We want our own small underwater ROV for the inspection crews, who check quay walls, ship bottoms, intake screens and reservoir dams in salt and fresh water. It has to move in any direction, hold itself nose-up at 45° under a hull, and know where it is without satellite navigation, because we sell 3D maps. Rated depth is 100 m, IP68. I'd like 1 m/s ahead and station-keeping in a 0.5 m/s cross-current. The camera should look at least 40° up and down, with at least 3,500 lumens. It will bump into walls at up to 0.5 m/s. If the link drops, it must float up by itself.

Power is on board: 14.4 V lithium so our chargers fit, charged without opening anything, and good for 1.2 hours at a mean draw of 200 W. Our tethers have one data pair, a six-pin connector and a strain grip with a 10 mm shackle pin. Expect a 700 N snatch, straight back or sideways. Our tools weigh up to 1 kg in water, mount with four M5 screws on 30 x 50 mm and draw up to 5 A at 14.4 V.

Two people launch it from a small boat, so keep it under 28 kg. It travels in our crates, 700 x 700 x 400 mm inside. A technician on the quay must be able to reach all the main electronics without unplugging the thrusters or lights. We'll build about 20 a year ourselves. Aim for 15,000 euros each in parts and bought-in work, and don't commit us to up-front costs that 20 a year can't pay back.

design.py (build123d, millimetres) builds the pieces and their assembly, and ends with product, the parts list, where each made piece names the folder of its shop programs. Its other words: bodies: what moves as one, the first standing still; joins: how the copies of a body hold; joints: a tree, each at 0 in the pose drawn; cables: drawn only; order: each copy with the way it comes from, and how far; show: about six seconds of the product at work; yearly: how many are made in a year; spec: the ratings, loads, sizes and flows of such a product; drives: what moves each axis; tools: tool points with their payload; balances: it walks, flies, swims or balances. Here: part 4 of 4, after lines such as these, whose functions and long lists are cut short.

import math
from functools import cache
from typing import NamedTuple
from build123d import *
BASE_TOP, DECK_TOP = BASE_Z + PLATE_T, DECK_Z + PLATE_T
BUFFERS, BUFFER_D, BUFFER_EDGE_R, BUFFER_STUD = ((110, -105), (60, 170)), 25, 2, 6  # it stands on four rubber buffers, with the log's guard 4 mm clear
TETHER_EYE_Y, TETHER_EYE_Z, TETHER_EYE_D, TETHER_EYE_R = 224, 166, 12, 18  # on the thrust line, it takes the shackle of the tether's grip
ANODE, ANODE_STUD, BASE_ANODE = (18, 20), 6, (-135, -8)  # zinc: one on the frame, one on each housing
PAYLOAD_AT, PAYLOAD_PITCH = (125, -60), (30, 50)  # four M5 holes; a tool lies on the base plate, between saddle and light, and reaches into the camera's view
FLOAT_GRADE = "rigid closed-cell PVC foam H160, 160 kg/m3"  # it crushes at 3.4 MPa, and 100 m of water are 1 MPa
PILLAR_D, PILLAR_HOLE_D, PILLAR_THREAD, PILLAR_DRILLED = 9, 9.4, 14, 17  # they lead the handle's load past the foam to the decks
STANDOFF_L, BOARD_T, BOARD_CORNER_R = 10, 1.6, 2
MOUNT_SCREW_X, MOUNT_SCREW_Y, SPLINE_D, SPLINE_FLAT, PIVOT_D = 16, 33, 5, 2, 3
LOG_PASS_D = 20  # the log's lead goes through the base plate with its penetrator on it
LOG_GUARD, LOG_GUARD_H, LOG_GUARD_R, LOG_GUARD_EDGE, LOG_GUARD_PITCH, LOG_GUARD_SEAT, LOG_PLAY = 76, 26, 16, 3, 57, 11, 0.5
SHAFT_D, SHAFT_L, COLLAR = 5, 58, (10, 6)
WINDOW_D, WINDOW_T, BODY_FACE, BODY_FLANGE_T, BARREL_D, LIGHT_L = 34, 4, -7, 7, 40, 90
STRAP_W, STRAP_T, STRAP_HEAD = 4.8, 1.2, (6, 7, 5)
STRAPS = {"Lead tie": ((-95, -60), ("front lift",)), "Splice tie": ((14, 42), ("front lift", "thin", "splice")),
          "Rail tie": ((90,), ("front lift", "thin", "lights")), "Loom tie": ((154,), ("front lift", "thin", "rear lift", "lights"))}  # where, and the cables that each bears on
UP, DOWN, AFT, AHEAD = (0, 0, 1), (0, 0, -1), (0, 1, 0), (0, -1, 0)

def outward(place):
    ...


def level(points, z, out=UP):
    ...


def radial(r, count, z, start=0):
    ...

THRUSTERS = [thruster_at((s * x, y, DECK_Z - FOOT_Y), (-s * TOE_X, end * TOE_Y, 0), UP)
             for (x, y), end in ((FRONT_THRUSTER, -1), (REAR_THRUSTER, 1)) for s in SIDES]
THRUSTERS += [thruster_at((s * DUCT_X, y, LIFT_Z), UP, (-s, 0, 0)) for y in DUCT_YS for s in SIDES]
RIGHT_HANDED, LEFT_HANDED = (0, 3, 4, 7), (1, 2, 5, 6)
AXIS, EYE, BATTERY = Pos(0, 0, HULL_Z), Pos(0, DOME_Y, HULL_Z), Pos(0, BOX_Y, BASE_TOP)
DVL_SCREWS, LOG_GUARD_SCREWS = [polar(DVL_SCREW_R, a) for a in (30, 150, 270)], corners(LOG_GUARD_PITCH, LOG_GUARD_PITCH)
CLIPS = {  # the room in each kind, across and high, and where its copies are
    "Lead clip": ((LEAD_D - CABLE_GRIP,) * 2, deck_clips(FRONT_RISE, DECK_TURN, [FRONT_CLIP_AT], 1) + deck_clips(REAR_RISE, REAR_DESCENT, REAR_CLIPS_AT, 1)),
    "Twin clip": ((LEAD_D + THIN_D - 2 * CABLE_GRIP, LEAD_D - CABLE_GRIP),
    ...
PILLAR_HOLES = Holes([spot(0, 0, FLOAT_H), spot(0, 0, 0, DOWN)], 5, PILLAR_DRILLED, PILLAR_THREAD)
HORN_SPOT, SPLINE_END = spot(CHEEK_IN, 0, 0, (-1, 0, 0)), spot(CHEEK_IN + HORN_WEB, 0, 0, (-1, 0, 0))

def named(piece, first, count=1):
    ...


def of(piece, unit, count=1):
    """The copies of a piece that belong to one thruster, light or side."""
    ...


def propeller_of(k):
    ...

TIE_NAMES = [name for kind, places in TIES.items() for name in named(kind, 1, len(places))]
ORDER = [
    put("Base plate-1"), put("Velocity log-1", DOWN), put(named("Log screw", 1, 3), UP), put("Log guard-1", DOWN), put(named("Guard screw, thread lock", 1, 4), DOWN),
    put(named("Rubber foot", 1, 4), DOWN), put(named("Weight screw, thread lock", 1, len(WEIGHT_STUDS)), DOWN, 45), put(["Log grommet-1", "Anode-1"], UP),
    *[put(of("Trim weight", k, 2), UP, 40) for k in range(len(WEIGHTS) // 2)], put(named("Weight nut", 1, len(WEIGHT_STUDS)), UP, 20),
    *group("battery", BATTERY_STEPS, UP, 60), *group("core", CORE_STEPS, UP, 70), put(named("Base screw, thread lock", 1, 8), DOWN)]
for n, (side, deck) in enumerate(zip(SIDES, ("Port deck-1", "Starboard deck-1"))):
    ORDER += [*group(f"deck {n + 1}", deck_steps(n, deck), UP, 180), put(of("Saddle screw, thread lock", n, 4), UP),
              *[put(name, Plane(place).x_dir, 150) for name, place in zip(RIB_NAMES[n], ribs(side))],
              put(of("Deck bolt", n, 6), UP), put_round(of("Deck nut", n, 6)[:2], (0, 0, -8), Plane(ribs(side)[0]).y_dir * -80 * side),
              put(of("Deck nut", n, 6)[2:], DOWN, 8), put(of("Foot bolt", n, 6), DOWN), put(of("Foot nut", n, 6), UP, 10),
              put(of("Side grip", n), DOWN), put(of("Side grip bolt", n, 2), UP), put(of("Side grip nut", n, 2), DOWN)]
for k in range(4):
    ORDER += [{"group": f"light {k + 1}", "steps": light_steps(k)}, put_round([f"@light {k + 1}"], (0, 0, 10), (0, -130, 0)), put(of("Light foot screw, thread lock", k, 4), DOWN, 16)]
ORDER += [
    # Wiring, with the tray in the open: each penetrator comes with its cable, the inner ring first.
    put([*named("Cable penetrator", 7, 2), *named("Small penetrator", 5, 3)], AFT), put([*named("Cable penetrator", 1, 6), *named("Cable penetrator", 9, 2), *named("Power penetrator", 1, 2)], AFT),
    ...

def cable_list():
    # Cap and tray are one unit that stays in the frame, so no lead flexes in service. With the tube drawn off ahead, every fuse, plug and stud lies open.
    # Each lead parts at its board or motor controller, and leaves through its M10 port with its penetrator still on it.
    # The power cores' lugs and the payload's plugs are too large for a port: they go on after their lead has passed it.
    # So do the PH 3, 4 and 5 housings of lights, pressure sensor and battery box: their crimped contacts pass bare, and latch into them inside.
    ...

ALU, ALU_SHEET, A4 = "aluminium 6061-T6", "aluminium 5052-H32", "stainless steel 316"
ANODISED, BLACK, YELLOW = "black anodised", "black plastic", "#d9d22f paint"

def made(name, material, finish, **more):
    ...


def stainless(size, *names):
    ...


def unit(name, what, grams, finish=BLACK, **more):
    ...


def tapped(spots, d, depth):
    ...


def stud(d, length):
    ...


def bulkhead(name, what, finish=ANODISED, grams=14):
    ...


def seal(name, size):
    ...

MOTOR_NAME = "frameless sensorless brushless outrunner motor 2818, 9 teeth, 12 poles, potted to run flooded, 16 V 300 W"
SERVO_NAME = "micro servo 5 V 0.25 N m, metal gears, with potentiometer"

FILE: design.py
PIECES = {name: entry for pieces in (
    *[made(n, ALU_SHEET, ANODISED) for n in ("Base plate", "Port deck", "Starboard deck", "Middle rib", "Rear guard", "Saddle", "Thruster bracket", "Tether post")],
    *[made(n, ALU_SHEET, YELLOW) for n in ("Port guard", "Starboard guard")],
    *[made(n, ALU_SHEET, "aluminium") for n in ("Top plate", "Tray")],
    *[made(n, "foam", YELLOW, grade=FLOAT_GRADE) for n in ("Port float", "Starboard float", "Centre cover")],
    *[made(n, ALU, ANODISED) for n in ("Hull tube", "Seal flange", "Dome ring", "End cap", "Battery box", "Battery lid", "Light body", "Rotor base", "Handle bar")],
    made("Pillar", ALU, ANODISED, threads=tapped(PILLAR_HOLES.spots, 5, PILLAR_THREAD)), made("Log guard", "PA12", "grey plastic"),
    *[made(n, "PA12", BLACK) for n in ("Hull clamp", "Tray ring", "Camera mount", "Camera cradle", "Nozzle", "Motor base", "Nose cone",
                                       "Right propeller", "Left propeller", "Light clamp")],
    *[made(n, "FR4", "green plastic") for n in ("Control board", "Power board")],
    made("Bezel", ALU, "dark grey anodised"), made("Reflector", ALU, "polished aluminium"), made("Grip half", "PA12", "dark grey plastic"), made("Side grip", "PA12", "dark grey plastic"),
    made("Shaft", A4, "stainless steel"), made("Nameplate", "ASA", "#e2d95c plastic"), made("Float sleeve", "acetal (POM)", BLACK),
    made("Liner", "rubber EPDM", "black rubber"), made("Pack pad", "foam", "dark grey foam", grade="soft EPDM sponge"),
    *[made(n, ALU_SHEET, ANODISED) for n in ("Tether yoke", "Cable rail", "Stern plate")],
    stainless("ISO4762 M2x6", "Horn screw, thread lock"), stainless("ISO4762 M2.5x8", "Computer screw", "Bezel screw"),
    stainless("ISO4762 M3x8", "Board screw", "Hub screw, thread lock", "Clip screw"), stainless("ISO4762 M3x10", "Bracket screw, thread lock"),
    stainless("ISO4762 M3x12", "Tray ring screw", "Mount screw"),
    stainless("ISO4762 M3x16", "Pinch screw", "End cap screw"), stainless("ISO4762 M3x25", "Stern plate screw"), stainless("ISO7380 M5x40", "Weight screw, thread lock"),
    stainless("ISO4762 M4x16", "Guard screw, thread lock"), stainless("ISO4762 M4x25", "Hull clamp screw"), stainless("ISO4762 M4x30", "Float screw"),
    stainless("ISO7380 M3x10", "Flange lock screw"), stainless("ISO7380 M3x16", "Dome screw"), stainless("ISO7380 M4x14", "Light foot screw, thread lock"),
    stainless("ISO7380 M4x16", "Lid screw"), stainless("ISO7380 M5x16", "Foot bolt", "Base screw, thread lock", "Pillar screw, thread lock", "Handle screw, thread lock"),
    stainless("ISO10642 M3x12", "Log screw", "Thruster screw, thread lock"), stainless("ISO10642 M4x16", "Rail screw, thread lock"),
    stainless("ISO10642 M5x16", "Deck bolt", "Saddle screw, thread lock", "Post screw, thread lock"), stainless("ISO10642 M5x20", "Yoke bolt", "Bracket bolt"), stainless("ISO10642 M5x30", "Side grip bolt"),
    stainless("TAPPING 2.2x6.5", "Servo screw", "Camera screw"), stainless("TAPPING 2.9x9.5", "Strut screw", "Tray screw"),
    stainless("TAPPING 2.9x13", "Cone screw"), stainless("ISO4032 M3", "Rotor nut, thread lock"), stainless("ISO4032 M4", "Light foot nut"),
    stainless("ISO7040 M5", "Deck nut", "Foot nut", "Weight nut", "Yoke nut", "Bracket nut", "Side grip nut"), stainless("ISO10511 M3", "Pinch nut"), stainless("DIN1587 M5", "Dome nut"),
    stainless("ISO4026 M3x3", "Collar screw, thread lock"), stainless("ISO4026 M5x20", "Pillar stud, thread lock"),
    stainless(f"STANDOFF M3x{STANDOFF_L}", "Board standoff"), stainless(f"STANDOFF M2.5x{STANDOFF_L}", "Computer standoff"),
    stainless("INSERT M3x6", "Foot insert"), stainless(f"ISO2338 {PIVOT_D}x10", "Pivot pin"),
    seal("Radial O-ring", "ORING 99x3"), seal("Face O-ring", "ORING 98x2.5"), seal("Window O-ring", "ORING 29x1.5"), seal("Lid O-ring", "O-ring NBR 272 x 2.5"),
    seal("Deck grommet", "split grommet 6 x 13 x 6"), seal("Log grommet", f"split grommet 6 x {LOG_PASS_D} x 6"),
    bulkhead("Cable penetrator", "compression penetrator for a 6 mm cable", "red anodised"),
    bulkhead("Small penetrator", "compression penetrator for a 4 mm cable"),
    bulkhead("Power penetrator", "compression penetrator for a water-blocked 10 mm2 core", "red anodised"),
    bulkhead("Tether socket", "bulkhead connector, 6 pins, with keyed plug and locking sleeve", grams=28),
    bulkhead("Charge socket", "bulkhead connector, 2 keyed sockets 10 A, with screwed pressure cap", grams=22),
    bulkhead("Pressure sensor", "pressure sensor 30 bar, I2C"), bulkhead("Vent plug", "vent plug and relief valve"),
    bulkhead("Stop switch", "sealed rotary switch 26 V 5 A, with long knob", "red anodised", 36),
    unit("Light splice", "moulded Y splice, two cables of 3 cores into one of 6", 7, "black rubber"),
    unit("Payload socket", "moulded in-line subsea socket, 5 keyed contacts 5 A, with pressure cap", 9, "black rubber"),
    unit("Anode", "zinc anode 18 x 20 with M5 stud and hexagon socket", 37, "zinc", material="zinc", threads=stud(5, ANODE_STUD)),
    unit("Rubber foot", "rubber buffer 25 x 30 with stainless M5 stud", 22, "black rubber", threads=stud(5, BUFFER_STUD)),
    unit("Gap pad", "soft thermal gap pad 14 x 32 x 2, 3 W/m K, adhesive on one face and slip film on the other", 2.5, "grey rubber", material="silicone"),
    unit("Motor stator", MOTOR_NAME, 68, "dark green plastic"), unit("Motor rotor", MOTOR_NAME, 52, "black paint"),
    unit("Bearing bush", "flanged polymer plain bearing 5 x 7 x 7, for sea water", 0.3, "dark grey plastic", material="acetal (POM)"),
    unit("Shaft collar", "shaft collar DIN 705 A 5", 2.6, "stainless steel", material=A4, threads=tapped(radial(COLLAR[0] / 2, 1, 0), 3, 2.5)),
    unit("Dome", "optical dome port 100 x 4 with flange", 86, "clear", material="acrylic"),
    unit("Light window", f"borosilicate glass disc {WINDOW_D} x {WINDOW_T}", 8.1, "clear", material="glass"),
    unit("LED lamp", "white LED 10 W 1000 lm on a 25.5 mm metal-core disc with two wire holes", 3, "white plastic"),
    unit("Lamp driver", "potted LED driver 10 to 20 V, 10 W, PWM dimming, thermal foldback", 11),
    unit("Motor controller", "sensorless brushless motor controller 30 A, 7 to 26 V, bidirectional", 16, "blue plastic"),
    unit("Computer", "single-board computer 85 x 56 with heat sink, 5 V 6 W", 62, "green plastic"),
    unit("Tether modem", "two-wire Ethernet modem with 3-port switch, 7 to 28 V 3 W", 35, "blue plastic"),
    unit("Inertial unit", "nine-axis inertial sensor module, I2C, 3.3 V", 8, "red plastic"),
    unit("Leak probe", "adhesive leak probe", 0.5, "white plastic"), unit("Desiccant", "adhesive silica gel pack 7 g", 7, "white plastic"),
    unit("Camera", "low-light camera module 1080p with M12 lens, 5 V 1 W", 17),
    unit("Tilt servo case", SERVO_NAME, 12), unit("Tilt servo output", SERVO_NAME, 1, "brass", threads=tapped([SPLINE_END], 2, 6)),
    unit("Velocity log", "Doppler velocity log, sealed, 10 to 30 V 3 W", 170, "grey plastic", threads=tapped(level(DVL_SCREWS, LOG_GUARD_H), 3, 8)),
    unit("Battery pack", "lithium-ion battery 4S2P 14.4 V 10 Ah 144 Wh, 45 A, of high-current 21700 cells, with protection board and thermistor", 620, "blue plastic"),
    unit("Fuse block", "fuse block with two MIDI fuses 40 A, a charge inlet with 10 A fuse and blocking diode, and a return bar", 85),
    unit("Main contactor", "solid-state contactor 30 V 120 A with precharge", 85),
    unit("Current sensor", "Hall current sensor 150 A, 3.3 V, analogue output", 25),
    *[unit(kind, f"nylon cable clip {across:g} x {high:g}", grams, material="PA6") for (kind, ((across, high), _)), grams in zip(CLIPS.items(), (0.6, 0.7, 0.5, 1))],
    *[unit(kind, f"UV-stable nylon cable tie {STRAP_W} wide, cut to {length}", 0.7, material="PA6") for kind, length in zip(STRAPS, (60, 80, 65, 70))],
    unit("Trim weight", "plastic-coated lead trim weight 200 g", 200),
) for name, entry in pieces.items()}


def pairs(a, b, how, count, per=1):
    return [[name, f"{b}-{k + 1}", how] for k in range(count) for name in of(a, k, per)]


JOINS = [
    *pairs("Foot insert", "Nozzle", "press", 8, 4),  # knurled inserts, melted in with an iron
    *pairs("Bearing bush", "Motor base", "press", 8, 2),  # in a reamed bore; their own bores are sized last, reamed in line after pressing; collar and rotor base hold their flanges home
    *pairs("Shaft", "Rotor base", "glue", 8),  # the epoxy seals the joint and beds the nut, so no bare aluminium meets the steel or the sea
    *pairs("Motor stator", "Motor base", "glue", 8), *pairs("Motor rotor", "Rotor base", "glue", 8),
    *pairs("LED lamp", "Light body", "glue", 4), *pairs("Lamp driver", "Light body", "glue", 4), *pairs("Reflector", "Light body", "glue", 4),
    *pairs("Light clamp", "Light body", "clamp", 4), *pairs("Socket clip", "Payload socket", "clamp", 1),
    *[[name, f"Cable rail-{k % 2 + 1}", "tie"] for k, name in enumerate(TIE_NAMES)], *[[f"Splice tie-{k + 1}", f"Light splice-{k % 2 + 1}", "tie"] for k in range(4)],
    *pairs("Board standoff", "Tray", "press", 1, 10), *pairs("Computer standoff", "Tray", "press", 1, 4),  # self-clinching
    *pairs("Motor controller", "Tray", "glue", 1, 8), *pairs("Gap pad", "Tray", "glue", 1, 8),  # on thermal tape, which peels off for a change
    *[[f"{n}-1", "Tray-1", "glue"] for n in ("Tether modem", "Desiccant")], ["Inertial unit-1", "Camera mount-1", "glue"],
    ["Leak probe-1", "Tray ring-2", "glue"], ["Leak probe-2", "Battery box-1", "glue"],  # on adhesive pads
    *[[f"{n}-1", "Battery box-1", "glue"] for n in ("Fuse block", "Main contactor", "Current sensor")],  # on thermal tape
    *pairs("Pivot pin", "Camera mount", "glue", 1), *pairs("Pack pad", "Battery lid", "glue", 1, 2),
    *pairs("Grip half", "Handle bar", "glue", 1, 2),  # elastic polyurethane adhesive on primer, 0.5 thick
    *pairs("Nameplate", "Centre cover", "glue", 1), *pairs("Liner", "Saddle", "glue", 2),
    *[[f"Liner-{k + 2}", f"Hull clamp-{k}", "glue"] for k in (1, 2)]]

SCREWS = [f"{where} {side} propeller" for where in ("front", "rear", "front vertical", "rear vertical") for side in ("port", "starboard")]


def run(turns, seconds, tilt):
    """Each propeller turns so many times, in the sense that pushes toward its own nose cone."""
    return {"move": {name: 360 * n * (-1 if k in RIGHT_HANDED else 1) for k, (name, n) in enumerate(zip(SCREWS, turns))} | {"camera tilt": tilt}, "seconds": seconds}


product = {
    "name": "Underwater inspection ROV with eight thrusters",
    "yearly": 20,
    "pieces": PIECES,
    "bodies": {"frame": ["Base plate-1"],
               "camera": ["Camera cradle-1", "Camera-1", "Tilt servo output-1", "Horn screw, thread lock-1", *named("Camera screw", 1, 2)],
               **{name: [propeller_of(k), *of("Hub screw, thread lock", k, 2), *[n for p in ("Motor rotor", "Rotor base", "Shaft", "Rotor nut, thread lock", "Shaft collar", "Collar screw, thread lock") for n in of(p, k)]]
                  for k, name in enumerate(SCREWS)}},
    "joins": JOINS,  # stainless screws without thread lock go into aluminium with an insulating anti-seize paste
    "joints": [*[{"name": name, "type": "hinge", "on": "frame", "moves": name, "at": list(t.position), "axis": list(outward(t))} for name, t in zip(SCREWS, THRUSTERS)],
               {"name": "camera tilt", "type": "hinge", "on": "frame", "moves": "camera", "at": list(EYE.position), "axis": [1, 0, 0], "range": [-45, 45]}],
    "drives": [*[{"joint": name, "by": [*of("Motor stator", k), *of("Motor rotor", k)], "rated": 0.4, "peak": 0.55, "speed": 3500 * 6} for k, name in enumerate(SCREWS)],
               {"joint": "camera tilt", "by": ["Tilt servo case-1", "Tilt servo output-1"], "rated": 0.08, "peak": 0.25, "speed": 100}],
    "tools": [{"on": "Base plate-1", "at": [*PAYLOAD_AT, BASE_TOP], "payload_kg": 1}],
    "balances": True,
    # Supply: two packs, 14.4 V and 45 A each -> a 40 A fuse each -> main contactor, which the stop switch opens -> two 10 mm2 cores -> power board.
    # The contactor's control: plus at its inlet -> stop switch -> gate driver -> 0.5 mm2 -> the fuse block's return bar.
    # The cores stay in their penetrators and can't be crossed: their lugs fit the board's studs, plus M4 and minus M5.
    # The current sensor in the minus core lets the controller hold the whole draw to 80 A: any four thrusters at their peak, or all eight at 9 A.
    # 14.4 V drive rail: power board -> eight 20 A fuses -> XT30 plugs -> eight 30 A motor controllers -> 3 x 1.5 mm2 -> thrusters, 18 A each at peak.
    # 14.4 V payload rail: power board -> 5 A fuse -> XT30 plug -> 2 x 0.5 mm2 -> payload socket, beside the payload's four holes.
    # The socket's other three contacts take a PWM line from the control board (a gripper) and a USB pair from the computer (a sonar).
    # Charging, 16.8 V 8 A with the box shut and in place: charge socket -> diode and 10 A fuse -> packs, ahead of the contactor.
    # 14.4 V auxiliary rail, fused at 7 A: power board -> control board -> four lamp drivers (0.7 A each), velocity log (0.2 A), tether modem (0.2 A).
    # 5 V 3 A, from the control board's converter: computer (1.2 A), camera (through the computer), tilt servo (0.7 A stalled).
    # 3.3 V 0.1 A, from the control board's regulator: microcontroller, inertial unit, pressure sensor, current sensor, leak probes, thermistors.
    # Signals: control board -> PWM to each motor controller, the lamp drivers and the servo; I2C to inertial unit and pressure sensor; UART to the computer.
    # Plugs that fit each other have one pin-out: JST EH 2 for the 14.4 V of log and modem, XH 3 and XH 4 for the 5 V of servo and computer,
    # PH 2 for a signal and its ground, PH 3 for the lights, PH 4 for I2C, PH 5 for the battery box.
    # From the battery box, one cable of five cores to the control board: 3.3 V, ground, current, pack temperature, leak.
    # Ethernet: computer and velocity log -> modem -> tether socket. The thrusters are sensorless, and have no brake.
    "cables": cable_list(),
    "order": ORDER,
    "show": [{"light": True, "seconds": 0.5},
             run((0, 0, 0, 0, 3, 3, 3, 3), 1.5, 45),  # dive, looking down
             run((-4, -4, 4, 4, 4, 4, 4, 4), 2, 10),  # run ahead along the pipe
             run((-7, -1, 7, 1, 5, 5, 5, 5), 1.5, -45),  # turn, looking up at a hull
             run((-8, -2, 8, 2, 1, 1, 1, 1), 1.5, 0)],  # rise
    "spec": {"grams": 22200, "depth_m": 100, "volts": 14.4, "watts": 200, "run_hours": 1.2, "ip": 68, "use": "marine, wet, outdoor",
             "loads": [{"on": "Tether post-1", "newtons": 700, "way": list(way), "at": [0, TETHER_EYE_Y, TETHER_EYE_Z]} for way in (AFT, (1, 0, 0))]},  # a snatch of 3 g in recovery
}
